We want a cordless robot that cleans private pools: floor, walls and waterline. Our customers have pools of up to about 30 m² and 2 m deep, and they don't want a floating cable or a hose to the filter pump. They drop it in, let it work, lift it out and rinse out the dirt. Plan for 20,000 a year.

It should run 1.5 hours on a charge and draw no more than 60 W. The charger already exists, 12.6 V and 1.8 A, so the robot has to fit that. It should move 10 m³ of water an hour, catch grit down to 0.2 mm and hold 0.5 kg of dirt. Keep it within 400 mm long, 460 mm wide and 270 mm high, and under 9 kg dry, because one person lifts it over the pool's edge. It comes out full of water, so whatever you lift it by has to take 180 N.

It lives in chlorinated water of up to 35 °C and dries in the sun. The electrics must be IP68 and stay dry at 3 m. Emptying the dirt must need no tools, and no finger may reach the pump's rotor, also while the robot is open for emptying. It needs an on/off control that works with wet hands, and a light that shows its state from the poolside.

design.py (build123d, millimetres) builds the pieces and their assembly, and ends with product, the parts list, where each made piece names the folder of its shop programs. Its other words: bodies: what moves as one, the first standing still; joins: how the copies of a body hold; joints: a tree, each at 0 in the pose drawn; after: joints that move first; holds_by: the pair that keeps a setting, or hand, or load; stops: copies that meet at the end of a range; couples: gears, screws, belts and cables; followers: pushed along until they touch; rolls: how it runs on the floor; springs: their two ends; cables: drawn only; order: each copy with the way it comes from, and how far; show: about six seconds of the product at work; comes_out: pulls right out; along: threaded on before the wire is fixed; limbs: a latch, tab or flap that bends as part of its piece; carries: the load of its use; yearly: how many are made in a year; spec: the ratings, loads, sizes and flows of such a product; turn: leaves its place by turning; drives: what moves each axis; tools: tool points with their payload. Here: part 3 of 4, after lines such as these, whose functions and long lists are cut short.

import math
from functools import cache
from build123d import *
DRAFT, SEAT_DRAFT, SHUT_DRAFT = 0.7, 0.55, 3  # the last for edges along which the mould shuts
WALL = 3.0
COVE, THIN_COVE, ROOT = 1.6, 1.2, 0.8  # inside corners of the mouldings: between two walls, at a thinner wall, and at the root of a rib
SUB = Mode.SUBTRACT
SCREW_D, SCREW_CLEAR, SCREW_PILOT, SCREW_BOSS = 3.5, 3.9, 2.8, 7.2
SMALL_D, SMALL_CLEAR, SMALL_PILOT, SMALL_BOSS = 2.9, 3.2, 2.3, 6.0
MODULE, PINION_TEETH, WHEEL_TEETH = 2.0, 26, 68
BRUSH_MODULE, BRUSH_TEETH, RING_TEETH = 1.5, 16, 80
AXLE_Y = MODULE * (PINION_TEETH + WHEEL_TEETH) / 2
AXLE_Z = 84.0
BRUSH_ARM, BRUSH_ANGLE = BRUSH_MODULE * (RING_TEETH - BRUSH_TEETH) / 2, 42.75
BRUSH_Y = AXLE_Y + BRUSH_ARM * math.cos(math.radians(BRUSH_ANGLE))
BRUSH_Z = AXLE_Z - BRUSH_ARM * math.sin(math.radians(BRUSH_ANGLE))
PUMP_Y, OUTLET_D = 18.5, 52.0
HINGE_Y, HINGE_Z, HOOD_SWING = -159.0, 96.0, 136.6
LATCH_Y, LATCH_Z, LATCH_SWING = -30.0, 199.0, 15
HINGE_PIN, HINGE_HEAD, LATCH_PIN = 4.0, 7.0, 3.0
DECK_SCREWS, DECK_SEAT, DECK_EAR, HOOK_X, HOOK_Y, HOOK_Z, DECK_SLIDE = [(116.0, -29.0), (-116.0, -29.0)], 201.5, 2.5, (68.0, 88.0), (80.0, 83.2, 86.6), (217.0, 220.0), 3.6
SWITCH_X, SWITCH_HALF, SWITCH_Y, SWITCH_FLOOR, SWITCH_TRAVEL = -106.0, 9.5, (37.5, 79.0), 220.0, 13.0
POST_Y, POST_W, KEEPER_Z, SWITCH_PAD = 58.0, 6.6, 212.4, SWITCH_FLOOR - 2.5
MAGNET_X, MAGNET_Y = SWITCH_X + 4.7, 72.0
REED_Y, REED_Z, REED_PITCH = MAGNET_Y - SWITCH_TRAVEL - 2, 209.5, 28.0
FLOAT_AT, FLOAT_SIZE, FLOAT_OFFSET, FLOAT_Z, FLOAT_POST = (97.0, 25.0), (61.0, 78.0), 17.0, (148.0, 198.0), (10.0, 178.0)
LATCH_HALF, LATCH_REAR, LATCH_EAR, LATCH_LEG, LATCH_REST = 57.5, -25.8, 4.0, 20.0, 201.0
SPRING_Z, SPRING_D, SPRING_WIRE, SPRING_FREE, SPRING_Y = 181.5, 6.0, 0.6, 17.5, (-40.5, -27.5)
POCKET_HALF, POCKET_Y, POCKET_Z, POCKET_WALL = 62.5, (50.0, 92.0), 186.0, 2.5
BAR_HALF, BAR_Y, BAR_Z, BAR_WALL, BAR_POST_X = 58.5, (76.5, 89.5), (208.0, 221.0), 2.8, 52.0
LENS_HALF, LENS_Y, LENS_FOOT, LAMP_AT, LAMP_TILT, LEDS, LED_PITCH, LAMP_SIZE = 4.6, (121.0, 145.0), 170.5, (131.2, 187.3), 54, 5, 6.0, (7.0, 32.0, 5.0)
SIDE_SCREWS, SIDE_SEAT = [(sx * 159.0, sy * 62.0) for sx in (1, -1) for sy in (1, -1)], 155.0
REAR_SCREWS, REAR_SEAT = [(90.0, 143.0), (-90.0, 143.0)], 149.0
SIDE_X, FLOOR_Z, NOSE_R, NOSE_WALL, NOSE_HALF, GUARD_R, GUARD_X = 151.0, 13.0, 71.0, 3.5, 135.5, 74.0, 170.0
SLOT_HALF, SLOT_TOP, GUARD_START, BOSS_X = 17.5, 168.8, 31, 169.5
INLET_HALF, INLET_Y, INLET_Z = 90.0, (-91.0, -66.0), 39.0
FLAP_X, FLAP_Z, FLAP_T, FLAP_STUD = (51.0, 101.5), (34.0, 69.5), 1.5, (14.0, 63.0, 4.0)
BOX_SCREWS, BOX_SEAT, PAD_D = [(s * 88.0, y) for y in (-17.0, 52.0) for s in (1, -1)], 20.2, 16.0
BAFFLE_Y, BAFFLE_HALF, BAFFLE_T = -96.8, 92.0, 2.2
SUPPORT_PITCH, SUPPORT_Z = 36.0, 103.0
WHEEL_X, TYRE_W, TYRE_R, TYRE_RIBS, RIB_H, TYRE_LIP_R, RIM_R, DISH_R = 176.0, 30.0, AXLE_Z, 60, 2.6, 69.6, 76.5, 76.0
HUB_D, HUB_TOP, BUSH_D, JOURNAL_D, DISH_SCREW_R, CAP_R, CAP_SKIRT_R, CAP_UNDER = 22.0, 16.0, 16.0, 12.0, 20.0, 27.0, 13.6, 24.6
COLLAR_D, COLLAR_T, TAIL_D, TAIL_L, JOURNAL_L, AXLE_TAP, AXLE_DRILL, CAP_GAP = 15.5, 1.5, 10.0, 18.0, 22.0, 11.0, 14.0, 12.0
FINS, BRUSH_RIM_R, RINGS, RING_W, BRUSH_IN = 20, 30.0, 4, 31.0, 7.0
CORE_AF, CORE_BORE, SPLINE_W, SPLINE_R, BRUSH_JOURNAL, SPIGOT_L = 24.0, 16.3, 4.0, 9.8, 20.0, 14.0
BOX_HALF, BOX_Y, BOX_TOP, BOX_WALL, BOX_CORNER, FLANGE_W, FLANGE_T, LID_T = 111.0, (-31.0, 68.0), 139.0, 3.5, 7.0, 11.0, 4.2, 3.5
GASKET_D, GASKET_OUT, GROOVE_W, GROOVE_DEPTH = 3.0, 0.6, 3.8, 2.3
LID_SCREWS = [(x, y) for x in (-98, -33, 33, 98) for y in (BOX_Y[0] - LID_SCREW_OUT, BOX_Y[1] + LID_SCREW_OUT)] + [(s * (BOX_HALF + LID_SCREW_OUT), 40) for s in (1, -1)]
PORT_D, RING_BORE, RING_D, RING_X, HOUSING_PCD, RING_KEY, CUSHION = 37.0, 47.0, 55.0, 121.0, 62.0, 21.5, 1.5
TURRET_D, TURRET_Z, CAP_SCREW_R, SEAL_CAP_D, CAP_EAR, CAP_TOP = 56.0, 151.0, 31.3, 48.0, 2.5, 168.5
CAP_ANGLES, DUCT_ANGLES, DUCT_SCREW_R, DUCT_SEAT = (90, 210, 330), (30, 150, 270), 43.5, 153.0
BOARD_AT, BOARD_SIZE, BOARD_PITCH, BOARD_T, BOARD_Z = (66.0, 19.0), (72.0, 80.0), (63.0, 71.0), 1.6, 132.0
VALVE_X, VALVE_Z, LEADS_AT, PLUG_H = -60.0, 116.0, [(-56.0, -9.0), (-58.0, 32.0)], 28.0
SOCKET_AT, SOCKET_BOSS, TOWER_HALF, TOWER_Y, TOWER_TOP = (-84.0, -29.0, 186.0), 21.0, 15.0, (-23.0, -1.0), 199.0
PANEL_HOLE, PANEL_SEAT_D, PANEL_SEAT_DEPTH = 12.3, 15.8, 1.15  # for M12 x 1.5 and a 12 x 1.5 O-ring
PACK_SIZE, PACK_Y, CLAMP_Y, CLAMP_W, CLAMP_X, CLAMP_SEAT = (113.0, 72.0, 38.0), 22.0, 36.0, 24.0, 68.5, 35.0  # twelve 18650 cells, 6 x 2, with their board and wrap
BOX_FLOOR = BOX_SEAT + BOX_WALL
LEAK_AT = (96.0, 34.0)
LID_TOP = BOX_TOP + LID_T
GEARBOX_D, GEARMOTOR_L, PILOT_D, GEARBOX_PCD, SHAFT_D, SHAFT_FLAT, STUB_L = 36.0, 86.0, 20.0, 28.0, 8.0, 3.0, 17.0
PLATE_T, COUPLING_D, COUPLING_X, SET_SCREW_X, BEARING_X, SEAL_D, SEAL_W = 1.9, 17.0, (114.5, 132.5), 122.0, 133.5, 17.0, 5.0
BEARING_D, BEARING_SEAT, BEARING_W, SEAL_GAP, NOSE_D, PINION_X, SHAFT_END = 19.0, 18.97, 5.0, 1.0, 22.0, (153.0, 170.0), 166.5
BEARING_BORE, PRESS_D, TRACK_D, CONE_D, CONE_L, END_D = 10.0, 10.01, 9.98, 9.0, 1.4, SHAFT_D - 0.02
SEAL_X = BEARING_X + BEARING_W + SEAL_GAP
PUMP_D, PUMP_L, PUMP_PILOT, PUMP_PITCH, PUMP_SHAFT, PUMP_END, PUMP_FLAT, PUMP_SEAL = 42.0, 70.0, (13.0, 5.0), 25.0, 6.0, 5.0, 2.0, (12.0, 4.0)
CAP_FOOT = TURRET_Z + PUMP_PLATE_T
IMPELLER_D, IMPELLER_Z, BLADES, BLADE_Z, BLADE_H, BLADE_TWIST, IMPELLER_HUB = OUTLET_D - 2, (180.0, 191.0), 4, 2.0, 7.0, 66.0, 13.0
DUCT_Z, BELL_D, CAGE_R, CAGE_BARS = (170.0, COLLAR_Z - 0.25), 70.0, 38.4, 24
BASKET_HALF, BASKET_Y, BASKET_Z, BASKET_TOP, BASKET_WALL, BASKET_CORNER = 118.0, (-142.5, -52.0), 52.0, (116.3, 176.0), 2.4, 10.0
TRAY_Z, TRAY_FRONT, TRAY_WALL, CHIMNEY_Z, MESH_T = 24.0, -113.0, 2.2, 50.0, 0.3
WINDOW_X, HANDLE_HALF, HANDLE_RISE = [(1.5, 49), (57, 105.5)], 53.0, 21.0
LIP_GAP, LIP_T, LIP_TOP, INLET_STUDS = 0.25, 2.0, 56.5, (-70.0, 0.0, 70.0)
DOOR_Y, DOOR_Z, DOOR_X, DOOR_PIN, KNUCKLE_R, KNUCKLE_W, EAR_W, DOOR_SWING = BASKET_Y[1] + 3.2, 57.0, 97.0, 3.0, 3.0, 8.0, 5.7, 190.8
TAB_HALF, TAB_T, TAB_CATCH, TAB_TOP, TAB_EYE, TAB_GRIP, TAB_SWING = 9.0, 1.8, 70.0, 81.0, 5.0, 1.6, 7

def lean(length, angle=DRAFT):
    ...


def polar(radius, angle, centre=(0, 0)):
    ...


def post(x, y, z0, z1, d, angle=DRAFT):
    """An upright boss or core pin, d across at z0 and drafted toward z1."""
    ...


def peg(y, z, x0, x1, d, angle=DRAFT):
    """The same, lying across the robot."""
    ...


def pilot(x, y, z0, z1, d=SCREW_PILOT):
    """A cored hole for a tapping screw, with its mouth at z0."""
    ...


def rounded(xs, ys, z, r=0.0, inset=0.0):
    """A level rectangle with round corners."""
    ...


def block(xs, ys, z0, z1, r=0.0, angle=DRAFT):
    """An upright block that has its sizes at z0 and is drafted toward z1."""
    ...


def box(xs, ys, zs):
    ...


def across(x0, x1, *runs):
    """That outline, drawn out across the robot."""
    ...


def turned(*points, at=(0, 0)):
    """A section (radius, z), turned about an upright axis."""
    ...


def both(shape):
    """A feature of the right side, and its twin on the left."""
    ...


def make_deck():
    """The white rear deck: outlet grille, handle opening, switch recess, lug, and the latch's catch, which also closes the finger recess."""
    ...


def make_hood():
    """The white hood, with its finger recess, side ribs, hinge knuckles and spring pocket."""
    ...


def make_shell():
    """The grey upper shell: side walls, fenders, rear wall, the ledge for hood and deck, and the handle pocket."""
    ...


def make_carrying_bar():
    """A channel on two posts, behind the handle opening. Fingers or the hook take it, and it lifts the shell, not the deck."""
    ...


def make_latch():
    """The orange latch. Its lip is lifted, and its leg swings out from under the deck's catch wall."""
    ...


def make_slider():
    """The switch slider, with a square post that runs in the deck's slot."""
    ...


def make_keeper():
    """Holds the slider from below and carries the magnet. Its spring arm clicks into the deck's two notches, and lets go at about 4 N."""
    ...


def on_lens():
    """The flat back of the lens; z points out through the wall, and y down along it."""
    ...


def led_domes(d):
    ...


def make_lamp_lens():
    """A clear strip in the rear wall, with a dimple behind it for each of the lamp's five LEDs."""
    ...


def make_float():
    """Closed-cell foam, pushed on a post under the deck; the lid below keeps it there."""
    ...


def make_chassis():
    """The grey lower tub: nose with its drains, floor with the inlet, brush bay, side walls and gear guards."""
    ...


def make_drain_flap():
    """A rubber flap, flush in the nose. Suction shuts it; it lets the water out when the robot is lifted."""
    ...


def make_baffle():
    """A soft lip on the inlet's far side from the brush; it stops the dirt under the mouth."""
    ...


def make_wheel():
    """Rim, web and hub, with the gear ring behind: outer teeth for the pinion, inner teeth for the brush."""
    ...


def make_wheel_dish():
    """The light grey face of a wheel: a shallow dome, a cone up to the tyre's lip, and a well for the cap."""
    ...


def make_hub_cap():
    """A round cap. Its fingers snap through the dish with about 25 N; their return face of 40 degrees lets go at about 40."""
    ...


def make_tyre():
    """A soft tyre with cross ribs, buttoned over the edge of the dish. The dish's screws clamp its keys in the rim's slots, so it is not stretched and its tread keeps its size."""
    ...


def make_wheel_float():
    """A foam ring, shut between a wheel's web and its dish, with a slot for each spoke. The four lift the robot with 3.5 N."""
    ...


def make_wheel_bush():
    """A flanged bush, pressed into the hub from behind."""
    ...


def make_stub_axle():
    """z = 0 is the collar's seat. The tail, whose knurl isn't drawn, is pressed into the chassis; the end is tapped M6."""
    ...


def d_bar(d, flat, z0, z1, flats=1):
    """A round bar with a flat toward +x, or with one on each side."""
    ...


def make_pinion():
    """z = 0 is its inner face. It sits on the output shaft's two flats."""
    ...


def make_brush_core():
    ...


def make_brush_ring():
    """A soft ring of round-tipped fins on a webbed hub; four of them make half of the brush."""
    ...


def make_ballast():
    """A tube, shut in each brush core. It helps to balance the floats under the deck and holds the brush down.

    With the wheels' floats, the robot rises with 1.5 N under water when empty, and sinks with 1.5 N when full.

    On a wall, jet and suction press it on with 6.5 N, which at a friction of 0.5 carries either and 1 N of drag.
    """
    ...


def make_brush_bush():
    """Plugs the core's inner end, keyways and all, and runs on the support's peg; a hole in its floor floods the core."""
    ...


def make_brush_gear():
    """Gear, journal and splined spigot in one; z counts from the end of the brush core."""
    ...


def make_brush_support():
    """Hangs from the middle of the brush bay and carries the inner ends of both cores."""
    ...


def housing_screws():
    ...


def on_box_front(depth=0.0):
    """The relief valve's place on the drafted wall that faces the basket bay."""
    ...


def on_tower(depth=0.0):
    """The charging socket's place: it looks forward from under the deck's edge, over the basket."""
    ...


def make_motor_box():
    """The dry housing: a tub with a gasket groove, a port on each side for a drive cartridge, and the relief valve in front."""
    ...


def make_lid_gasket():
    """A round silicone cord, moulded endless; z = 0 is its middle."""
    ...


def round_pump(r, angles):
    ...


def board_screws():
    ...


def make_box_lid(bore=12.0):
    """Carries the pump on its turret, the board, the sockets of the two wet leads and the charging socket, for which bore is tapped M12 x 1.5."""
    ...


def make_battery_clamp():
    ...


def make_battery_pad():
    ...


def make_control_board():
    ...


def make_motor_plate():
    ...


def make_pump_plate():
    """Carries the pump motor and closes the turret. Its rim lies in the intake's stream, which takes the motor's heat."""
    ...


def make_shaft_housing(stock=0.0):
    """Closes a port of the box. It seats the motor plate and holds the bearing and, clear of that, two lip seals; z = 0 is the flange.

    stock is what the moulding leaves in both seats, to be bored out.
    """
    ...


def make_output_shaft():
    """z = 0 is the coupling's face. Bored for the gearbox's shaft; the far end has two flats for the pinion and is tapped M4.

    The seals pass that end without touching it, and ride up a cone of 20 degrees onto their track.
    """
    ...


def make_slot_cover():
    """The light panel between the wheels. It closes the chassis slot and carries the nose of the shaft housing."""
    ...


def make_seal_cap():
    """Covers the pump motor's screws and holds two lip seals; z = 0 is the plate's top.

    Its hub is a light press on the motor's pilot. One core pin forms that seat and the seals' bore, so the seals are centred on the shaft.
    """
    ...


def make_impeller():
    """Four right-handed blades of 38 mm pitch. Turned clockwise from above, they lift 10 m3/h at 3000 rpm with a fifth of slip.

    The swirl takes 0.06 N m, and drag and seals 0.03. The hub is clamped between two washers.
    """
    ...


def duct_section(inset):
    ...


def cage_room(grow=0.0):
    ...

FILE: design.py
def make_pump_duct():
    """A bell mouth round the impeller, on a cage whose slots of 8 keep fingers out. Three sockets in its foot sit on the lid's bosses."""
    foot, low, rim = DUCT_SEAT - 1, DUCT_Z[0], DUCT_SCREW_R + 5.5
    with BuildPart() as duct:
        bar = block((30, 45), (-1.2, 1.2), foot + 1, low + 9, angle=0.6) & turned((CAGE_R - 3, foot), (CAGE_R + 5, foot), (CAGE_R + 3.5, low + 2.5), (30, low + 7.5), (31, low + 5), (BELL_D / 2 + 1.2, low + 0.4))
        add([bar.rotate(Axis.Z, 360 * (k + 0.5) / CAGE_BARS) for k in range(CAGE_BARS)] + [post(0, 0, foot, foot + WALL, 2 * rim, 1)])
        add(cage_room(), mode=SUB)
        with BuildSketch(Plane.XZ):
            Polygon(*duct_section(0), *duct_section(2.5)[::-1], align=None)
        revolve(axis=Axis.Z)
        for angle in DUCT_ANGLES:
            at = polar(DUCT_SCREW_R, angle)
            add([post(*at, DUCT_SEAT, foot, SCREW_BOSS + 0.35, -15), post(*at, foot, foot + WALL, SCREW_CLEAR, 0)], mode=SUB)
    return duct.part


# ---------------------------------------------------------------- basket

BASKET_MID = sum(BASKET_Y) / 2
SLOPE = math.degrees(math.atan2(BASKET_TOP[1] - BASKET_TOP[0], BASKET_Y[1] - BASKET_Y[0]))
BASKET_DRAFT = 0.6
# The handle stands on two bosses, close under the shut hood, which so keeps the inflow from lifting the basket off the inlet
HANDLE_X, HANDLE_SEAT = HANDLE_HALF - 5.5, sum(BASKET_TOP) / 2 + 10.5
WINDOW_Z, WINDOW_Y, WINDOW_ROW = BASKET_Z + 14, (BASKET_Y[0] + 13, BASKET_Y[1] - 13), (8.0, 35.0)


def basket_top(y, inset=0.0):
    return BASKET_TOP[0] + (y - BASKET_Y[0]) * math.tan(math.radians(SLOPE)) - inset / math.cos(math.radians(SLOPE))


def basket_plan(inset, z0, z1, angle=BASKET_DRAFT):
    return block((inset - BASKET_HALF, BASKET_HALF - inset), (BASKET_Y[0] + inset, BASKET_Y[1] - inset), z0, z1, BASKET_CORNER - inset, angle)


def basket_body(inset):
    solid = basket_plan(inset, BASKET_Z, 190) & across(-130, 130, (-160, 40), (-30, 40), (-30, basket_top(-30, inset)), (-160, basket_top(-160, inset)))
    top = max(solid.faces(), key=lambda face: face.normal_at().Z)
    return solid.solid().fillet(4.5 - inset, top.edges())


def window_columns():
    return [(s * a, s * b) for a, b in WINDOW_X for s in (1, -1)]


def wall_windows():
    """One row of windows in the front wall, round the pad of the catch, and two in the rear wall."""
    middle, (front, rear) = (WINDOW_Z + REAR_TOP) / 2, ((y - 5, y + 5) for y in BASKET_Y)
    pad = box((-TAB_HALF, TAB_HALF), front, (BASKET_Z, TAB_CATCH + 3))
    return [pane for xs in window_columns() for pane in (box(xs, front, (WINDOW_Z, FRONT_TOP)) - pad, box(xs, rear, (WINDOW_Z, middle - 1.5)), box(xs, rear, (middle + 1.5, REAR_TOP)))]


def side_windows():
    (y0, y1), rail, xs = WINDOW_Y, 99.0, (BASKET_HALF - 6, BASKET_HALF + 5)
    panes = []
    for a, b in ((y0, BASKET_MID - 1.5), (BASKET_MID + 1.5, y1)):
        panes += [box(xs, (a, b), (WINDOW_Z, rail - 1.5)), across(*xs, (a, rail + 1.5), (b, rail + 1.5), (b, basket_top(b, 9)), (a, basket_top(a, 9)))]
    return [s for pane in panes for s in both(pane)]


def top_windows():
    return [block(xs, (BASKET_MID + s * WINDOW_ROW[0], BASKET_MID + s * WINDOW_ROW[1]), 108, 182, angle=-0.1) & across(-130, 130, *((y, basket_top(y, d)) for y, d in ((-150, -1), (-45, -1), (-45, 3.4), (-150, 3.4))))
            for xs in window_columns() for s in (1, -1)]


def tab_face(z):
    """The inner face of the tray's spring tab."""
    return BASKET_Y[0] - LIP_GAP - lean(z - BASKET_Z, BASKET_DRAFT)


def door_pins(d, reach=0.0):
    half = KNUCKLE_W / 2 + 0.3 + EAR_W
    return both(peg(DOOR_Y, DOOR_Z, DOOR_X + half + reach, DOOR_X - half, d, 0))


def knuckle(xs, widest, *outline):
    """A hinge eye and the web (y, z) that ties it to its wall; its cheeks lean in from the height widest."""
    upper, lower = (block(xs, (DOOR_Y - 10, DOOR_Y + 10), widest, widest + reach, angle=angle) for reach, angle in ((14, SHUT_DRAFT), (-16, DRAFT)))
    return (peg(DOOR_Y, DOOR_Z, *xs, 2 * KNUCKLE_R, 0) + across(*xs, *outline)) & (upper + lower)


FRONT_TOP, REAR_TOP = BASKET_TOP[0] - 6, BASKET_TOP[1] - 16


def make_basket_frame():
    """An open-bottomed cage, moulded over its mesh. The tray hangs on two knuckles behind, and on a barb in front."""
    wall, tip = BASKET_Y[0] + 1, tab_face(TAB_CATCH) - TAB_GRIP
    web = [(BASKET_Y[1] - 1, DOOR_Z - KNUCKLE_R + 0.1), (DOOR_Y, DOOR_Z - KNUCKLE_R + 0.1), (DOOR_Y, DOOR_Z + KNUCKLE_R - 0.1), (BASKET_Y[1] - 1, DOOR_Z + KNUCKLE_R + 1.5)]
    with BuildPart() as frame:
        add(basket_body(0))
        add(both(post(HANDLE_X, BASKET_MID, HANDLE_SEAT, HANDLE_SEAT - 17, 12, -1)))
        add([basket_body(BASKET_WALL), *both(post(HANDLE_X, BASKET_MID, HANDLE_SEAT - WALL, HANDLE_SEAT - 20, 7.6, -1))], mode=SUB)
        add(wall_windows() + side_windows() + top_windows(), mode=SUB)
        add(across(0.3 - TAB_EYE, TAB_EYE - 0.3, (wall, TAB_CATCH - 6.2), (tip, TAB_CATCH - 0.8), (tip, TAB_CATCH), (wall, TAB_CATCH)))
        add(both(knuckle((DOOR_X - KNUCKLE_W / 2, DOOR_X + KNUCKLE_W / 2), BASKET_Z, *web)))
        add([*door_pins(DOOR_PIN - 0.02), *both(post(HANDLE_X, BASKET_MID, HANDLE_SEAT, HANDLE_SEAT - 4, SCREW_CLEAR, 0))], mode=SUB)
        add([place * mesh_panel(kind) for kind, places in mesh_places().items() for place in places], mode=SUB)
    return frame.part


def make_basket_handle():
    top = HANDLE_RISE - 5
    with BuildPart() as handle:
        add(block((-HANDLE_HALF - 1, HANDLE_HALF + 1), (-6.5, 6.5), top - 7, top, 6.2))
        fillet(handle.faces().sort_by(Axis.Z)[-1].edges(), 2.5)
        add(block((-HANDLE_HALF + 1.4, HANDLE_HALF - 1.4), (-4.1, 4.1), top - 7, top - 2.4, 3.8), mode=SUB)
        add(both(post(HANDLE_X, 0, top - 2, 0, 9.6)))
        add(both(pilot(HANDLE_X, 0, 0, top - 2.4)), mode=SUB)
    return handle.part


def tray_body(inset):
    """The tray's pan, with a round edge to its floor. Its rim is the frame's seat."""
    walls = basket_plan(inset - 0.8, BASKET_Z, TRAY_Z - 1)
    floor = across(-130, 130, (-160, 70), (-160, BASKET_Z + 9 + inset * 1.3), (TRAY_FRONT + inset * 0.35, TRAY_Z + inset), (-30, TRAY_Z + inset), (-30, 70))
    pan = (walls & floor.fillet(8 - inset, floor.edges().filter_by(Axis.X).sort_by_distance((0, TRAY_FRONT, TRAY_Z))[:1])).solid()
    under = [face for face in pan.faces() if face.normal_at().Z < -0.5]
    return pan.fillet(1.5 * TRAY_WALL - inset, [edge for face in under for edge in face.edges() if sum(edge in other.edges() for other in under) == 1])


def tray_chimney(wall):
    """Its mouth is flared to find the chassis' chimney; its top is drawn in at the rear, to leave room for the flap's root."""
    xs, (y0, y1) = (-INLET_HALF, INLET_HALF), INLET_Y
    rows = [(TRAY_Z + bool(wall), 5.6, 0), (TRAY_Z + 6 + wall / 4, 2.65, 0), (INLET_Z + 1 + wall / 4, 2.45, 0), (CHIMNEY_Z - 3, 2.35, 3.5), (CHIMNEY_Z, 2.3, 3.5)]
    return Solid.make_loft([rounded(xs, (y0, y1 - back), z, 5, -grow - wall) for z, grow, back in rows], ruled=True)


FLAP_Y, STUD_D, STUD_SEAT, INLET_FLAP_T, FLAP_PLATE_T, FLAP_ROOT = INLET_Y[1] + 8.5, 3.0, 2.0, 0.8, 4.0, 7.5


def make_basket_tray():
    """The basket's floor and door, with the inlet chimney and three hollow bosses for the flap's studs.

    Its lip goes round the outside of the frame, so that the pump presses the walls onto it; the lip's underside is a lead-in.
    A fingertip pulls the tab off its barb with about 10 N, and the tray swings down.
    """
    out, rim = -LIP_GAP - LIP_T, BASKET_Z - 0.8
    plan = lambda z, inset: rounded((-BASKET_HALF, BASKET_HALF), BASKET_Y, z, BASKET_CORNER, inset)
    bend, flare = TAB_CATCH + 4, 3.4
    tab = [(tab_face(BASKET_Z), rim), (tab_face(bend), bend), (tab_face(bend) - flare, TAB_TOP), (tab_face(bend) - flare - TAB_T, TAB_TOP - 0.6), (tab_face(bend) - TAB_T, bend - 0.5), (BASKET_Y[0] + out, rim)]
    web = [(BASKET_Y[1] + LIP_GAP, rim), (BASKET_Y[1], BASKET_Z - 14), (DOOR_Y + KNUCKLE_R - 0.1, DOOR_Z - 0.7), (BASKET_Y[1] + LIP_GAP + 0.5, LIP_TOP)]
    gap = KNUCKLE_W / 2 + 0.3
    with BuildPart() as tray:
        add([tray_body(0), Solid.make_loft([plan(rim - 3, -0.7), plan(rim, out), plan(LIP_TOP, out + 0.1)], ruled=True)])
        add([tray_body(TRAY_WALL), Solid.make_loft([plan(BASKET_Z, -LIP_GAP), plan(LIP_TOP - 1.5, -LIP_GAP - 0.05), plan(LIP_TOP, -LIP_GAP - 0.7)], ruled=True)], mode=SUB)
        # Catch: the tab stands free of the lip, and four ribs keep the frame's wall from giving way behind it
        add(block((-TAB_HALF - 1.3, TAB_HALF + 1.3), (BASKET_Y[0] - 5, BASKET_Y[0]), BASKET_Z, LIP_TOP + 1, angle=-1), mode=SUB)
        add(across(-TAB_HALF, TAB_HALF, *tab))
        add(box((-TAB_EYE, TAB_EYE), (BASKET_Y[0] - 5, BASKET_Y[0]), (TAB_CATCH - 6.5, TAB_CATCH + 0.05)), mode=SUB)
        inner = BASKET_Y[0] + BASKET_WALL + LIP_GAP
        for x in (12, 60):
            add(both(across(x - 2, x + 2, (inner, 46.4), (inner + 0.1, LIP_TOP - 1), (inner + 1.4, LIP_TOP + 1.5), (inner + 3, LIP_TOP + 1.5), (inner + 9, 39.4)) & block((x - 1, x + 1), (-150, -120), 38, 60, angle=0.55)))
        # Hinges
        add(both(box((DOOR_X - gap, DOOR_X + gap), (BASKET_Y[1], DOOR_Y), (DOOR_Z - KNUCKLE_R - 0.4, 60))), mode=SUB)
        add([ear for s in (1, -1) for ear in both(knuckle(sorted((DOOR_X + s * gap, DOOR_X + s * (gap + EAR_W))), rim, *web))])
        add(door_pins(DOOR_PIN + 0.2, 14), mode=SUB)
        # Chimney, and the flap's bosses
        add(tray_chimney(TRAY_WALL))
        fillet(tray.edges(Select.NEW), TRAY_WALL / 2)
        add([block((x - 4.5, x + 4.5), (FLAP_Y - 4.6, BASKET_Y[1] - 0.5), TRAY_Z + 1, CHIMNEY_Z, angle=0.55) for x in INLET_STUDS])
        fillet(tray.edges(Select.NEW).filter_by(lambda edge: edge.center().Z < CHIMNEY_Z - 0.1), ROOT)
        add(tray_chimney(0), mode=SUB)
        for x in INLET_STUDS:
            add([post(x, FLAP_Y, TRAY_Z, CHIMNEY_Z - STUD_SEAT, STUD_D + 2.4, 0.55), post(x, FLAP_Y, CHIMNEY_Z, CHIMNEY_Z - STUD_SEAT, STUD_D + 0.1, 0)], mode=SUB)
    return tray.part


def make_inlet_flap():
    """A stiff plate on a thin root. The flow lifts it; it drops when the pump stops, and sags 0.3 under a full basket. y = 0 is the line of its barbed studs."""
    xs, front = (-INLET_HALF - 5.5, INLET_HALF + 5.5), INLET_Y[0] - 5.5 - FLAP_Y
    barb = -STUD_SEAT - 0.05
    with BuildPart() as flap:
        add([block(xs, (front, 2.9), 0, INLET_FLAP_T, 4, 0), block(xs, (front, -FLAP_ROOT), 0, FLAP_PLATE_T, 4, 3), block((4 + xs[0], xs[1] - 4), (-2.4, 2.4), 0, 1.8, 1.5, 3)])
        add([turned((0, 0), (STUD_D / 2, 0), (STUD_D / 2, barb), (STUD_D / 2 + 0.65, barb), (1.1, barb - 3), (0, barb - 3), at=(x, 0)) for x in INLET_STUDS])
    return flap.part


def mesh_outline(kind):
    """Each panel lies on the mould's core, and the melt runs into the 2 by which it laps its windows."""
    half = WINDOW_X[1][1] + 2
    if kind == "side":
        (y0, y1), lap = WINDOW_Y, 2
        return [(y0 - lap, 0), (y1 + lap, 0), (y1 + lap, basket_top(y1 + lap, 7) - WINDOW_Z + lap), (y0 - lap, basket_top(y0 - lap, 7) - WINDOW_Z + lap)]
    height = {"front": FRONT_TOP - WINDOW_Z + 4, "rear": REAR_TOP - WINDOW_Z + 4, "top": (WINDOW_ROW[1] - WINDOW_ROW[0]) / math.cos(math.radians(SLOPE)) + 4}[kind]
    return [(-half, 0), (half, 0), (half, height), (-half, height)]


def on_basket_wall(x, y, inward):
    """Flush in the inside of a drafted wall, 2 under its windows."""
    tip = math.radians(BASKET_DRAFT)
    inset, normal = BASKET_WALL + lean(WINDOW_Z - 2 - BASKET_Z, BASKET_DRAFT), Vector(*inward, -math.tan(tip))
    place = Plane((x + inward[0] * inset, y + inward[1] * inset, WINDOW_Z - 2), x_dir=(-inward[1], inward[0], 0), z_dir=normal)
    return place.location * Location((0, 0, -MESH_T))


def under_basket_top(y):
    return Location((0, y, basket_top(y, BASKET_WALL)), (SLOPE, 0, 0)) * Location((0, -2, 0))


def mesh_places():
    return {"front": [on_basket_wall(0, BASKET_Y[0], (0, 1))], "rear": [on_basket_wall(0, BASKET_Y[1], (0, -1))],
            "side": [on_basket_wall(-BASKET_HALF, 0, (1, 0)), on_basket_wall(BASKET_HALF, 0, (-1, 0)) * Location((0, 0, MESH_T), (0, 180, 0))],
            "top": [under_basket_top(BASKET_MID + row) for row in (-WINDOW_ROW[1], WINDOW_ROW[0])]}


def mesh_panel(kind):
    with BuildPart() as mesh:  # woven polyester of 180 microns, drawn as a plain sheet
        with BuildSketch():
            Polygon(*mesh_outline(kind), align=None)
        extrude(amount=MESH_T)
    return mesh.part


def make_front_mesh():
    return mesh_panel("front")


def make_rear_mesh():
    return mesh_panel("rear")


def make_side_mesh():
    return mesh_panel("side")


def make_top_mesh():
    return mesh_panel("top")


# ---------------------------------------------------------------- springs and bought parts

def ring(bore, outside, z0, z1):
    with BuildPart() as part:
        with BuildSketch(Plane.XY.offset(z0)):
            Circle(outside / 2)
            Circle(bore / 2, mode=SUB)
        extrude(amount=z1 - z0)
    return part.part


def make_latch_spring():
    """The room that the coil takes as fitted."""
    return ring(SPRING_D - 2 * SPRING_WIRE, SPRING_D, 0, SPRING_Y[1] - SPRING_Y[0])


def screw(d, length, head_d, head_h, point=0.0, key=0.0):
    """A pan or button head, with a cross recess or a hexagon socket."""
    with BuildPart() as part:
        add(turned((0, -length), (d * (0.1 if point else 0.4), -length), (d / 2, (point or d / 10) - length), (d / 2, 0), (head_d / 2, 0), (head_d / 2, head_h * (0.3 if key else 0.55)), (head_d * 0.3, head_h), (0, head_h)))
        with BuildSketch(Plane.XY.offset(head_h)):
            if key:
                RegularPolygon(key / 2, 6, major_radius=False)
            else:
                Rectangle(head_d * 0.5, d / 5)
                Rectangle(d / 5, head_d * 0.5)
        extrude(amount=-head_h * 0.6, mode=SUB)
    return part.part


def nut(d, af, height):
    with BuildPart() as part:
        with BuildSketch():
            RegularPolygon(af / 2, 6, major_radius=False)
            Circle(d / 2, mode=SUB)
        extrude(amount=height)
    return part.part


def o_ring(bore, cord):
    with BuildPart() as part:
        Torus((bore + cord) / 2, cord / 2)
    return part.part


def make_lock_nut():
    with BuildPart() as part:
        add([nut(4, 7, 3.2), ring(4, 6.6, 3.2, 5)])
    return part.part


def make_set_screw():
    with BuildPart() as part:
        add(turned((0, -5), (1.55, -5), (2, -4.5), (2, 0), (0, 0)))
        with BuildSketch():
            RegularPolygon(1, 6, major_radius=False)
        extrude(amount=-2, mode=SUB)
    return part.part


def grooved_pin(d, length):
    """ISO 8743: the edges of three grooves in its middle half grip the hole."""
    with BuildPart() as part:
        Cylinder(d / 2, length, align=(Align.CENTER, Align.CENTER, Align.MIN))
        chamfer(part.edges().filter_by(GeomType.CIRCLE), 0.3)
        with BuildSketch(Plane.XY.offset(length / 4)):
            with PolarLocations(d / 2, 3):
                RegularPolygon(0.4, 4)
        extrude(amount=length / 2, mode=SUB)
    return part.part

def make_hinge_pin():
    """ISO 8747: it is driven in until its countersunk head seats, at z = 0."""
    with BuildPart() as part:
        add([grooved_pin(HINGE_PIN, 24).translate((0, 0, -25)), post(0, 0, 0, -2, HINGE_HEAD, 37.5)])
    return part.part


def make_magnet():
    with BuildPart() as part:
        Cylinder(3, 3, align=(Align.CENTER, Align.CENTER, Align.MIN))
    return part.part


def lip_seal(shaft, outside, width):
    with BuildPart() as part:
        add(turned((shaft / 2 + 0.6, width), (outside / 2, width), (outside / 2, 0), (outside / 2 - 1.2, 0), (outside / 2 - 1.2, width - 1.2), (shaft / 2 + 1.4, width - 1.2), (shaft / 2 + 1.2, 0.6), (shaft / 2, 0.8), (shaft / 2, 1.6)))
    return part.part


def make_gearmotor():
    """z = 0 is the gearbox's face."""
    with BuildPart() as part:
        add(turned((SHAFT_D / 2 + 0.05, 1.8), (PILOT_D / 2, 1.8), (PILOT_D / 2, 0), (GEARBOX_D / 2, 0), (GEARBOX_D / 2, -36), (GEARBOX_D / 2 - 0.3, -36), (GEARBOX_D / 2 - 0.3, 3 - GEARMOTOR_L), (6, 3 - GEARMOTOR_L), (6, -GEARMOTOR_L),
                   (0, -GEARMOTOR_L), (0, -8.1), (SHAFT_D / 2 + 0.05, -8.1)))
        add([box((-2, 2), (s * 13 - 0.3, s * 13 + 0.3), (3 - GEARMOTOR_L, -1 - GEARMOTOR_L)) for s in (1, -1)])  # terminals
        add([post(*polar(GEARBOX_PCD / 2, 45 + 90 * k), 0, -6, 3, 0) for k in range(4)], mode=SUB)
    return part.part


def make_gearmotor_shaft():
    with BuildPart() as part:
        add([post(0, 0, -8, 5, SHAFT_D, 0), d_bar(SHAFT_D, SHAFT_FLAT, 5, STUB_L)])
    return part.part


def make_pump_motor():
    """z = 0 is the mounting face."""
    (pilot_d, pilot_h), bore = PUMP_PILOT, PUMP_SHAFT / 2 + 0.05
    with BuildPart() as part:
        add(turned((bore, pilot_h), (pilot_d / 2, pilot_h), (pilot_d / 2, 0), (PUMP_D / 2, 0), (PUMP_D / 2, -PUMP_L), (6.5, -PUMP_L), (6.5, -PUMP_L - 3), (0, -PUMP_L - 3), (0, -20.1), (bore, -20.1)))
        add([box((s * 13 - 0.3, s * 13 + 0.3), (-2, 2), (-PUMP_L, -PUMP_L - 4)) for s in (1, -1)])  # terminals
        add([post(s * PUMP_PITCH / 2, 0, 0, -7, 3, 0) for s in (1, -1)], mode=SUB)
    return part.part


PUMP_SEAT, PUMP_THREAD = (z - 1 - TURRET_Z for z in IMPELLER_Z)


def make_pump_shaft():
    """Its shoulder is chamfered for the seals, and carries a washer."""
    with BuildPart() as part:
        add(turned((0, -20), (PUMP_SHAFT / 2, -20), (PUMP_SHAFT / 2, PUMP_SEAT - 0.3), (PUMP_SHAFT / 2 - 0.1, PUMP_SEAT), (0, PUMP_SEAT)))
        add([d_bar(PUMP_END, PUMP_FLAT, PUMP_SEAT, PUMP_THREAD), post(0, 0, PUMP_THREAD, PUMP_THREAD + 9, 4, 0)])
    return part.part


def make_battery():
    with BuildPart() as part:
        Box(*PACK_SIZE, align=(Align.CENTER, Align.CENTER, Align.MIN))
        fillet(part.edges().filter_by(Axis.Y), 9)
    return part.part


def make_lead_socket():
    """z = 0 is its round flange's face."""
    with BuildPart() as part:
        add(turned((0, -14), (4.5, -14), (4.5, -11), (6, -11), (6, 0), (9, 0), (9, 2.5), (5, 2.5), (5, 9.5), (0, 9.5)))
    return part.part


def make_lead_plug():
    """Moulded on its lead, with a coupling nut; z = 0 is the socket's flange face."""
    with BuildPart() as part:
        add(turned((5, 3), (7, 3), (7, 13), (5.5, 14), (5.5, 22), (3, PLUG_H), (0, PLUG_H), (0, 9.5), (5, 9.5)))
    return part.part


def make_relief_valve():
    with BuildPart() as part:
        add(turned((0, -11), (6, -11), (6, 0), (9, 0), (9, 5), (7.5, 6.5), (0, 6.5)))
    return part.part


def make_charging_socket():
    """With its screw cap on."""
    with BuildPart() as part:
        add(turned((0, -14), (4.5, -14), (4.5, -10), (6, -10), (6, 0), (9, 0), (9, 2.5), (7, 2.5), (7, 3.5), (8.5, 3.5), (8.5, 12), (7.5, 13), (0, 13)))
    return part.part


def make_leak_sensor():
    """z = 0 is the box floor; a contact at each end stops 1 above it."""
    with BuildPart() as part:
        Box(10, 14, 5, align=(Align.CENTER, Align.CENTER, Align.MIN))
        add([box((-2, 2), (s * 6.5, s * 7.6), (1, 4)) for s in (1, -1)])
    return part.part


def make_reed_switch():
    """z = 0 is the mounting face."""
    with BuildPart() as part:
        with BuildSketch():
            SlotOverall(REED_PITCH + 8, 8)
            with GridLocations(REED_PITCH, 0, 2, 1):
                Circle(SMALL_CLEAR / 2, mode=SUB)
        extrude(amount=-2.5)
        Box(REED_PITCH - 9, 8, 6, align=(Align.CENTER, Align.CENTER, Align.MAX))
    return part.part


def make_lamp():
    """A row of LEDs, potted in a bar; z = 0 is its face."""
    with BuildPart() as part:
        Box(*LAMP_SIZE, align=(Align.CENTER, Align.CENTER, Align.MAX))
        add(led_domes(4))
    return part.part


# ---------------------------------------------------------------- where things stand

SIDES = (1, -1)  # right and left, seen from the nose
WHEELS = [(s, y) for s in SIDES for y in (-AXLE_Y, AXLE_Y)]
WHEEL_NAMES = ["right front wheel", "right rear wheel", "left front wheel", "left rear wheel"]
UP, DOWN, RIGHT, LEFT = [0, 0, 1], [0, 0, -1], [1, 0, 0], [-1, 0, 0]


def outward(side, x, y=0.0, z=AXLE_Z, turn=0.0):
    """A place on one side of the robot whose z points outward."""
    return Plane((side * x, y, z), x_dir=(0, side, 0), z_dir=(side, 0, 0)).location * Rot(0, 0, turn)


def downward(x, y, z):
    return Location((x, y, z), (0, 180, 0))


def on_wheels(z=0.0):
    return [outward(s, WHEEL_X + z, y) for s, y in WHEELS]


def on_drives(x):
    return [outward(s, x) for s in SIDES]


def on_brush(side, x):
    """Turned so that the brush gear meshes with the wheel's ring."""
    return outward(side, x, BRUSH_Y, BRUSH_Z, 90 - side * (90 + BRUSH_ANGLE * (1 - RING_TEETH / BRUSH_TEETH)))


def on_pump(z):
    return Location((0, PUMP_Y, z))


SCREW_PLACES = {
    "dish": [place * Location((*polar(DISH_SCREW_R, 120 * k), HUB_TOP + 2.9)) for place in on_wheels() for k in range(3)],
    "housing": [outward(s, RING_X + 3.5, *at) for s in SIDES for at in housing_screws()],
    "clamp": [Location((s * CLAMP_X, CLAMP_Y, CLAMP_SEAT + WALL)) for s in SIDES],
    "seal cap": [Location((*at, CAP_FOOT + CAP_EAR)) for at in round_pump(CAP_SCREW_R, CAP_ANGLES)],
    "duct": [Location((*at, DUCT_SEAT - 1 + WALL)) for at in round_pump(DUCT_SCREW_R, DUCT_ANGLES)],
    "lid": [Location((*at, LID_TOP)) for at in LID_SCREWS],
    "box": [downward(*at, BOX_SEAT - WALL) for at in BOX_SCREWS],
    "support": [downward(0, BRUSH_Y + s * SUPPORT_PITCH / 2, SUPPORT_Z - WALL) for s in SIDES],
    "deck": [Location((*at, DECK_SEAT + DECK_EAR)) for at in DECK_SCREWS],
    "shell": [downward(*at, SIDE_SEAT - WALL) for at in SIDE_SCREWS] + [downward(*at, REAR_SEAT - WALL) for at in REAR_SCREWS],
    "bar": [downward(s * BAR_POST_X, sum(BAR_Y) / 2, POCKET_Z) for s in SIDES],
    "handle": [downward(s * HANDLE_X, BASKET_MID, HANDLE_SEAT - WALL) for s in SIDES],
}


def copies(name, *numbers):
    return [f"{name}-{n}" for n in numbers]


def screws(where, part=0, parts=1):
    """The names of the tapping screws at one place, or of one part of them."""
    first = 1 + sum(len(SCREW_PLACES[key]) for key in list(SCREW_PLACES)[:list(SCREW_PLACES).index(where)])
    count = len(SCREW_PLACES[where]) // parts
    return copies("Tapping screw", *range(first + part * count, first + (part + 1) * count))


if __name__ == "__main__":
    wheel, dish, hub_cap, tyre, bush, axle = make_wheel(), make_wheel_dish(), make_hub_cap(), make_tyre(), make_wheel_bush(), make_stub_axle()
    brush_core, brush_ring, brush_gear, pinion = make_brush_core(), make_brush_ring(), make_brush_gear(), make_pinion()
    gearmotor, gearmotor_shaft, plate, shaft, housing, cover = make_gearmotor(), make_gearmotor_shaft(), make_motor_plate(), make_output_shaft(), make_shaft_housing(), make_slot_cover()
    drain_flap, foam, side_mesh, top_mesh, set_screw = make_drain_flap(), make_float(), make_side_mesh(), make_top_mesh(), make_set_screw()
    brush_bush, lead_socket, lead_plug, door_pin, cushion = make_brush_bush(), make_lead_socket(), make_lead_plug(), grooved_pin(DOOR_PIN, 20), o_ring(38, 2)
    tapping, small, motor_screw, pump_screw = screw(SCREW_D, 13, 6.6, 2.9, point=2.8), screw(SMALL_D, 9.5, 5.5, 2.4, point=2.3), screw(3, 6, 5.6, 2.4), screw(3, 8, 5.6, 2.4)
    axle_screw, axle_washer, pinion_screw, washer = screw(6, 10, 10.5, 3.3, key=4), ring(6.4, 18, 0, 1.6), screw(4, 8, 7.6, 2.2, key=2.5), ring(4.3, 9, 0, 0.8)
    inner_ring, outer_ring = ring(BEARING_BORE, 12.9, 0, BEARING_W), ring(13, BEARING_D, 0, BEARING_W)
    shaft_seal, pump_seal, port_seal, panel_seal = lip_seal(BEARING_BORE, SEAL_D, SEAL_W), lip_seal(PUMP_SHAFT, *PUMP_SEAL), o_ring(49, 2), o_ring(12, 1.5)
    hinge_pin, latch_pin, panel_nut, ballast, wheel_float = make_hinge_pin(), grooved_pin(LATCH_PIN, 16), nut(12, 18, 6), make_ballast(), make_wheel_float()
    axle_end = BOSS_X + COLLAR_T + JOURNAL_L - WHEEL_X

    assembly = Compound(children=[
        Location() * make_chassis(),  # Chassis-1
        Location() * make_shell(),  # Shell-1
        Location() * make_carrying_bar(),  # Carrying bar-1
        Location() * make_deck(),  # Deck-1
        Location() * make_hood(),  # Hood-1
        Location() * make_latch(),  # Latch-1
        Location((0, SPRING_Y[0], SPRING_Z), (-90, 0, 0)) * make_latch_spring(),  # Latch spring-1
        *[outward(s, LATCH_HALF - 12.3, LATCH_Y, LATCH_Z) * latch_pin for s in SIDES],  # Latch pin
        *[outward(s, SIDE_X, HINGE_Y, HINGE_Z) * hinge_pin for s in SIDES],  # Hinge pin
        Location() * make_slider(),  # Slider-1
        Location() * make_keeper(),  # Keeper-1
        Location((MAGNET_X, MAGNET_Y, SWITCH_FLOOR - 5.9)) * make_magnet(),  # Magnet-1
        Location((SWITCH_X, REED_Y, REED_Z)) * make_reed_switch(),  # Reed switch-1
        Location() * make_lamp_lens(),  # Lamp lens-1
        on_lens() * make_lamp(),  # Lamp-1
        *[Location((s * FLOAT_AT[0], FLOAT_AT[1], FLOAT_Z[0])) * foam for s in SIDES],  # Float
        *[Location((s * sum(FLAP_X) / 2, 0, 0)) * drain_flap for s in SIDES],  # Drain flap
        Location((0, BAFFLE_Y, 0)) * make_baffle(),  # Baffle-1

        *[outward(s, BOSS_X, y) * axle for s, y in WHEELS],  # Stub axle
        *[place * wheel for place in on_wheels()],  # Wheel
        *[place * bush for place in on_wheels()],  # Wheel bush
        *[place * dish for place in on_wheels()],  # Wheel dish
        *[place * wheel_float for place in on_wheels()],  # Wheel float
        *[place * tyre for place in on_wheels()],  # Tyre
        *[place * hub_cap for place in on_wheels()],  # Hub cap
        *[place * axle_washer for place in on_wheels(axle_end)],  # Axle washer
        *[place * axle_screw for place in on_wheels(axle_end + 1.6)],  # Axle screw

        Location() * make_brush_support(),  # Brush support-1
        *[on_brush(s, BRUSH_IN) * brush_core for s in SIDES],  # Brush core
        *[on_brush(s, BRUSH_IN) * Rot(180, 0, 0) * brush_bush for s in SIDES],  # Brush bush
        *[on_brush(s, BRUSH_IN + SPIGOT_L + 0.5) * ballast for s in SIDES],  # Ballast
        *[on_brush(s, BRUSH_IN + (k + 0.5) * RING_W) * brush_ring for s in SIDES for k in range(RINGS)],  # Brush ring
        *[on_brush(s, BRUSH_IN + RINGS * RING_W) * brush_gear for s in SIDES],  # Brush gear

        Location() * make_motor_box(),  # Motor box-1
        Location((0, 0, BOX_TOP - GROOVE_DEPTH / 2)) * make_lid_gasket(),  # Lid gasket-1
        Location() * make_box_lid(),  # Box lid-1
        Location((*LEAK_AT, BOX_FLOOR)) * make_leak_sensor(),  # Leak sensor-1
        Location((0, PACK_Y, BOX_FLOOR)) * make_battery(),  # Battery-1
        Location((0, CLAMP_Y, BOX_FLOOR + PACK_SIZE[2])) * make_battery_pad(),  # Battery pad-1
        Location() * make_battery_clamp(),  # Battery clamp-1
        downward(*BOARD_AT, BOARD_Z) * make_control_board(),  # Control board-1
        *[Location((*at, LID_TOP)) * lead_socket for at in LEADS_AT],  # Lead socket
        *[Location((*at, LID_TOP)) * lead_plug for at in LEADS_AT],  # Lead plug
        *[downward(*at, BOX_TOP) * panel_nut for at in LEADS_AT],  # Panel nut
        *[Location((*at, LID_TOP - PANEL_SEAT_DEPTH / 2)) * panel_seal for at in LEADS_AT],  # Panel O-ring
        on_box_front() * make_relief_valve(),  # Relief valve-1
        on_box_front(BOX_WALL + 6) * panel_nut,  # Panel nut-3
        on_box_front(PANEL_SEAT_DEPTH / 2) * panel_seal,  # Panel O-ring-3
        on_tower() * make_charging_socket(),  # Charging socket-1
        on_tower(PANEL_SEAT_DEPTH / 2) * panel_seal,  # Panel O-ring-4

        *[place * gearmotor for place in on_drives(BOX_HALF)],  # Gearmotor
        *[place * gearmotor_shaft for place in on_drives(BOX_HALF)],  # Gearmotor shaft
        *[place * plate for place in on_drives(BOX_HALF)],  # Motor plate
        *[place * cushion for place in on_drives(BOX_HALF - CUSHION / 2)],  # Cushion O-ring
        *[place * Location((*polar(GEARBOX_PCD / 2, 45 + 90 * k), PLATE_T)) * motor_screw for place in on_drives(BOX_HALF) for k in range(4)],  # Motor screw
        *[place * shaft for place in on_drives(COUPLING_X[0])],  # Output shaft
        *[place * Location((SHAFT_FLAT + 5, 0, 0), (0, 90, 0)) * set_screw for place in on_drives(SET_SCREW_X)],  # Set screw
        *[place * housing for place in on_drives(RING_X)],  # Shaft housing
        *[place * port_seal for place in on_drives(RING_X + 0.75)],  # Port O-ring
        *[place * inner_ring for place in on_drives(BEARING_X)],  # Bearing inner ring
        *[place * outer_ring for place in on_drives(BEARING_X)],  # Bearing outer ring
        *[outward(s, SEAL_X + (k + 1) * SEAL_W) * Rot(180, 0, 0) * shaft_seal for s in SIDES for k in range(2)],  # Shaft seal
        *[Rot(0, 0, 90 - 90 * s) * cover for s in SIDES],  # Slot cover
        *[place * pinion for place in on_drives(PINION_X[0])],  # Pinion
        *[place * washer for place in on_drives(SHAFT_END + 0.2)],  # Pinion washer
        *[place * pinion_screw for place in on_drives(SHAFT_END + 1)],  # Pinion screw

        on_pump(TURRET_Z) * make_pump_motor(),  # Pump motor-1
        on_pump(TURRET_Z) * make_pump_shaft(),  # Pump shaft-1
        on_pump(TURRET_Z) * make_pump_plate(),  # Pump plate-1
        on_pump(TURRET_Z - 0.75) * o_ring(47, 2),  # Turret O-ring-1
        *[Location((*at, CAP_FOOT)) * pump_screw for at in round_pump(PUMP_PITCH / 2, (0, 180))],  # Pump screw
        on_pump(CAP_FOOT) * make_seal_cap(),  # Seal cap-1
        on_pump(CAP_FOOT + 0.75) * o_ring(36, 2),  # Cap O-ring-1
        *[downward(0, PUMP_Y, CAP_TOP - 3 - k * PUMP_SEAL[1]) * pump_seal for k in range(2)],  # Pump seal
        on_pump(IMPELLER_Z[0] - 1) * ring(5.3, 10, 0, 1),  # Shoulder washer-1
        on_pump(IMPELLER_Z[0]) * make_impeller(),  # Impeller-1
        on_pump(IMPELLER_Z[1]) * ring(4.3, 9, 0, 0.8),  # Impeller washer-1
        on_pump(IMPELLER_Z[1] + 0.8) * make_lock_nut(),  # Impeller nut-1
        on_pump(0) * make_pump_duct(),  # Pump duct-1

        Location() * make_basket_frame(),  # Basket frame-1
        Location() * make_basket_tray(),  # Basket tray-1
        Location((0, BASKET_MID, HANDLE_SEAT)) * make_basket_handle(),  # Basket handle-1
        Location((0, FLAP_Y, CHIMNEY_Z)) * make_inlet_flap(),  # Inlet flap-1
        *[outward(s, DOOR_X - 10, DOOR_Y, DOOR_Z) * door_pin for s in SIDES],  # Door pin
        mesh_places()["front"][0] * make_front_mesh(),  # Front mesh-1
        mesh_places()["rear"][0] * make_rear_mesh(),  # Rear mesh-1
        *[place * side_mesh for place in mesh_places()["side"]],  # Side mesh
        *[place * top_mesh for place in mesh_places()["top"]],  # Top mesh

        *[place * tapping for places in SCREW_PLACES.values() for place in places],  # Tapping screw
        *[downward(*at, BOARD_Z - BOARD_T) * small for at in board_screws()],  # Small screw
        *[downward(SWITCH_X + s * REED_PITCH / 2, REED_Y, REED_Z - 2.5) * small for s in SIDES],  # Small screw
        downward(SWITCH_X, POST_Y, KEEPER_Z) * small,  # Small screw-7
    ])


# ---------------------------------------------------------------- the product

GREY, WHITE, PALE, STONE, BLACK = "#55585b plastic", "#f4f4f2 plastic", "#c4c3c1 plastic", "#9d9d9b plastic", "#26282a plastic"
GEARMOTOR = "DC motor 36 mm, 12 V 8 W, with planetary gearbox 100:1, 55 rpm, 1 N m"
# Heat: of the 58 W drawn, 21 are lost in the box. The pump motor gives 7 to the pool through its plate; the other 14 go through the air and
# 0.12 m2 of wall, at 0.75 W/K. In water of 35 deg C the air and the pack stay near 54, and the pump motor's can near 52. The controller stops at 58 on the pack.
PUMP_MOTOR = "brushless pump motor 42 mm with built-in speed controller, 12 V 40 W, 0.1 N m at 3000 rpm clockwise from 9 V up, ball bearings, long stainless shaft"
FLAP_OPEN, BASKET_LIFT, FINAL_RATIO = 50, 270, WHEEL_TEETH / PINION_TEETH
VALVE_WAY = [0, -1, -lean(1, 0.6)]
MESHES = ["Front mesh-1", "Rear mesh-1", *copies("Side mesh", 1, 2), *copies("Top mesh", 1, 2)]
NAMED_SIDES, POLES = ((1, "right"), (2, "left")), ((1, "red"), (-1, "black"))


def made(name, material, finish, **more):
    return {name: {"folder": name.lower().replace(" ", "_"), "material": material, "finish": finish, **more}}


def thread(male, d, pitch, start, end):
    return {"male": male, "d": d, "pitch": pitch, "from": list(start), "to": list(end)}


def put(names, way, travel):
    return {"put": [names] if isinstance(names, str) else names, "from": list(way), "travel": travel}


def wheel_group(n):
    side = WHEELS[n - 1][0]
    out, back = [side, 0, 0], [-side, 0, 0]
    return {"group": WHEEL_NAMES[n - 1], "steps": [{"put": [f"Tyre-{n}"]}, put(f"Wheel dish-{n}", back, 35), put(f"Wheel float-{n}", back, 35), put(f"Wheel-{n}", back, 35), put(screws("dish", n - 1, 4), out, 25), put(f"Wheel bush-{n}", back, 45)]}


def drive_steps(n):
    """One drive cartridge, built on the bench and screwed to the box."""
    out, back = [SIDES[n - 1], 0, 0], [-SIDES[n - 1], 0, 0]
    housing = [{"put": [f"Shaft housing-{n}"]}, put(f"Shaft seal-{2 * n}", back, 45), put(f"Shaft seal-{2 * n - 1}", back, 40), put(f"Port O-ring-{n}", back, 15)]
    shaft = [{"put": [f"Output shaft-{n}"]}, put([f"Bearing outer ring-{n}", f"Bearing inner ring-{n}"], out, 40)]
    cartridge = [{"put": [f"Gearmotor-{n}", f"Gearmotor shaft-{n}"]}, put(f"Motor plate-{n}", out, 25), put(copies("Motor screw", *range(4 * n - 3, 4 * n + 1)), out, 25),
                 {"group": f"shaft {n}", "steps": shaft}, put(f"@shaft {n}", out, 25), put(f"Set screw-{n}", [0, SIDES[n - 1], 0], 25), put(f"Cushion O-ring-{n}", back, 95)]
    return [{"group": f"cartridge {n}", "steps": cartridge}, put(f"@cartridge {n}", out, 110), {"group": f"housing {n}", "steps": housing}, put(f"@housing {n}", out, 60),
            put(screws("housing", n - 1, 2), out, 25), put(f"Slot cover-{n}", out, 30)]


def brush_steps(n):
    out = [SIDES[n - 1], 0, 0]
    rings = [put(f"Brush ring-{RINGS * (n - 1) + k + 1}", out, RINGS * RING_W + 10) for k in range(RINGS)]
    return [{"group": f"brush {n}", "steps": [{"put": [f"Brush core-{n}"]}, put(f"Brush bush-{n}", [-SIDES[n - 1], 0, 0], 20), put(f"Ballast-{n}", out, 115), *rings]}, put(f"@brush {n}", out, 20)]


def lead(d, colour, *points):
    """A lead through points that are each a place and a direction."""
    return {"d": d, "finish": f"{colour} rubber", "through": [["frame", list(at), list(way)] for at, way in points]}


# The board's plugs, in its own coordinates; they hang from it
PLUGS = {"battery": (-14, 31), "reed": (1, 32), "lamp": (15, 32), "pump": (27, 14), "right": (-18, -32), "left": (0, -32), "charge": (18, -32), "heat": (-29, -8), "leak": (-29, 14)}


def plug(name, dx=0.0, dy=0.0):
    return (BOARD_AT[0] - PLUGS[name][0] + dx, BOARD_AT[1] + PLUGS[name][1] + dy, BOARD_Z - BOARD_T - 6), UP


def motor_leads(side, name, level):
    """Red from the upper terminal and black from the lower. Both double back over the left gearmotor, so that the lid can be lifted."""
    x, turn_up, leads = side * (BOX_HALF - GEARMOTOR_L - 0.5), plug(name)[0][0] - 12, []
    for (s, colour), y in zip(POLES, (-6, -10)):
        start = [((x, 0, AXLE_Z + 13), (0, -0.4, 1))] if s > 0 else [((x, 0, AXLE_Z - 13), (-side * 0.4, -1, 0)), ((x - side * 4, -20, AXLE_Z + 4), UP)]
        loop = [((x - 14, y, level), LEFT), ((-44, y, level + 7), UP), ((-30, y, level + 14), RIGHT)]
        leads.append(lead(1.8, colour, *start, *loop, ((turn_up - 20, y - 6, level + 2), RIGHT), ((turn_up, y - 6, level + 2), RIGHT), plug(name, 1.25 * s)))
    return leads


def over_plug(n):
    return (*LEADS_AT[n], LID_TOP + PLUG_H), DOWN


def under_socket(n, dx):
    return (LEADS_AT[n][0] + dx, LEADS_AT[n][1], LID_TOP - 14), DOWN


product = {
    "name": "Cordless pool cleaning robot",
    "yearly": 20000,
    "pieces": {
        **made("Chassis", "ABS", GREY), **made("Shell", "ASA", GREY), **made("Deck", "ASA", WHITE), **made("Hood", "ASA", WHITE),
        **made("Carrying bar", "PP-GF30", BLACK), **made("Latch", "PC-ABS", "#f29422 plastic"), **made("Latch spring", "stainless steel 316", "stainless steel"),
        **made("Slider", "acetal (POM)", WHITE), **made("Keeper", "acetal (POM)", BLACK), **made("Lamp lens", "PC", "clear"),
        **made("Float", "foam", "#a8742c plastic"), **made("Drain flap", "rubber EPDM", GREY), **made("Baffle", "TPE", BLACK), **made("Ballast", "stainless steel 316", "stainless steel"),

        **made("Stub axle", "stainless steel 316", "stainless steel", threads=[thread(False, 6, 1, (0, 0, COLLAR_T + JOURNAL_L), (0, 0, COLLAR_T + JOURNAL_L - AXLE_TAP))]),
        **made("Wheel", "acetal (POM)", PALE), **made("Wheel bush", "acetal (POM)", WHITE), **made("Wheel dish", "ASA", PALE), **made("Wheel float", "foam", "#a8742c plastic"), **made("Tyre", "TPE", BLACK), **made("Hub cap", "PP", PALE),
        **made("Brush support", "acetal (POM)", BLACK), **made("Brush core", "PVC", GREY), **made("Brush bush", "HDPE", WHITE), **made("Brush ring", "TPE", BLACK), **made("Brush gear", "acetal (POM)", PALE),
        **made("Motor box", "PC-ABS", STONE), **made("Lid gasket", "silicone", "#d9d9d2 plastic"), **made("Box lid", "PC-ABS", STONE, threads=[thread(False, 12, 1.5, SOCKET_AT, (SOCKET_AT[0], TOWER_Y[0] + WALL, SOCKET_AT[2]))]),
        **made("Battery pad", "foam", BLACK), **made("Battery clamp", "ABS", BLACK), **made("Control board", "FR4", "green"),
        **made("Motor plate", "stainless steel 304", "stainless steel"), **made("Output shaft", "stainless steel 316", "stainless steel"),
        **made("Shaft housing", "PC-ABS", STONE), **made("Slot cover", "ABS", STONE), **made("Pinion", "acetal (POM)", "#e2e2df plastic"),
        **made("Pump plate", "aluminium 5052-H32", "anodised aluminium"), **made("Seal cap", "ABS", BLACK), **made("Impeller", "PP-GF30", "#f29422 plastic"), **made("Pump duct", "ABS", STONE),
        **made("Basket frame", "ABS", WHITE), **made("Basket tray", "ABS", WHITE), **made("Basket handle", "ABS", WHITE), **made("Inlet flap", "silicone", "#d9d9d2 plastic"),
        **{name: piece for kind in ("Front", "Rear", "Side", "Top") for name, piece in made(f"{kind} mesh", "fabric", "#cfd3d6 plastic").items()},
        "Gearmotor": {"bought": GEARMOTOR, "finish": "zinc steel", "material": "steel", "grams": 370,
                      "threads": [thread(False, 3, 0.5, (*polar(GEARBOX_PCD / 2, 45 + 90 * k), 0), (*polar(GEARBOX_PCD / 2, 45 + 90 * k), -6)) for k in range(4)]},
        "Gearmotor shaft": {"bought": GEARMOTOR, "finish": "steel", "material": "steel", "grams": 10},
        "Pump motor": {"bought": PUMP_MOTOR, "finish": "zinc steel", "material": "steel", "grams": 400,
                       "threads": [thread(False, 3, 0.5, (s * PUMP_PITCH / 2, 0, 0), (s * PUMP_PITCH / 2, 0, -7)) for s in SIDES]},
        "Pump shaft": {"bought": PUMP_MOTOR, "finish": "stainless steel", "material": "stainless steel 316", "grams": 14, "threads": [thread(True, 4, 0.7, (0, 0, PUMP_THREAD), (0, 0, PUMP_THREAD + 9))]},
        "Battery": {"bought": "lithium-ion battery pack 3S4P 18650, 11.1 V 8.8 Ah, with protection board and thermistor", "finish": "#2f62b5 plastic", "grams": 610},
        "Charging socket": {"bought": "charging socket M12, two poles, 12.6 V 3 A, IP68 with screw cap", "finish": "black plastic", "grams": 12, "threads": [thread(True, 12, 1.5, (0, 0, 0), (0, 0, -10))]},
        "Reed switch": {"bought": "potted reed switch IP68 with flanges, normally open, 24 V 0.5 A", "finish": "black plastic", "grams": 5},
        "Lamp": {"bought": "potted LED lamp bar on a lead, five LEDs, blue and yellow, 3 V 20 mA, IP68", "finish": "#4f7fe0 plastic", "grams": 3},
        "Magnet": {"bought": "MAGNET 6x3"},  # epoxy-coated
        "Leak sensor": {"bought": "potted leak sensor on a lead, two stainless contacts", "finish": "black plastic", "grams": 3},
        "Lead socket": {"bought": "panel socket M12, two poles, IP68, with round flange", "finish": "black plastic", "grams": 6,
                        "threads": [thread(True, 12, 1.5, (0, 0, 0), (0, 0, -11)), thread(True, 10, 1, (0, 0, 2.5), (0, 0, 9.5))]},
        "Lead plug": {"bought": "keyed cable plug, two poles, IP68, with coupling nut", "finish": "black plastic", "grams": 6, "threads": [thread(False, 10, 1, (0, 0, 3), (0, 0, 9.5))]},
        "Relief valve": {"bought": "pressure relief valve M12 for battery housings, opens outward at 0.3 bar, IP68", "finish": "black plastic", "grams": 4, "threads": [thread(True, 12, 1.5, (0, 0, 0), (0, 0, -11))]},
        "Bearing inner ring": {"bought": "BEARING 6800"}, "Bearing outer ring": {"bought": "BEARING 6800"},
        "Shaft seal": {"bought": "rotary shaft lip seal 10 x 17 x 5, FKM", "material": "rubber FKM", "finish": "black rubber", "grams": 1.5},
        "Pump seal": {"bought": "rotary shaft lip seal 6 x 12 x 4, FKM", "material": "rubber FKM", "finish": "black rubber", "grams": 0.8},
        **{name: {"bought": f"ORING {size}", "material": "rubber EPDM"} for name, size in {"Port O-ring": "49x2", "Cap O-ring": "36x2", "Turret O-ring": "47x2", "Cushion O-ring": "38x2", "Panel O-ring": "12x1.5"}.items()},
        # All screws, nuts, washers and pins are A4 stainless
        **{name: {"bought": size, "material": "stainless steel 316", "finish": "stainless steel"} for name, size in {
            "Tapping screw": "TAPPING 3.5x13", "Small screw": "TAPPING 2.9x9.5", "Motor screw": "ISO7045 M3x6", "Pump screw": "ISO7045 M3x8", "Set screw": "ISO4026 M4x5", "Axle screw": "ISO7380 M6x10",
            "Axle washer": "large washer DIN 9021, 6.4 x 18 x 1.6", "Pinion screw": "ISO7380 M4x8", "Pinion washer": "ISO7089 M4", "Impeller nut": "ISO10511 M4", "Panel nut": "ISO4035 M12x1.5",
            "Shoulder washer": "ISO7089 M5", "Impeller washer": "ISO7089 M4",
            "Hinge pin": "grooved pin with countersunk head ISO 8747, 4 x 25", "Latch pin": "grooved pin ISO 8743, 3 x 16", "Door pin": "grooved pin ISO 8743, 3 x 20"}.items()},
    },
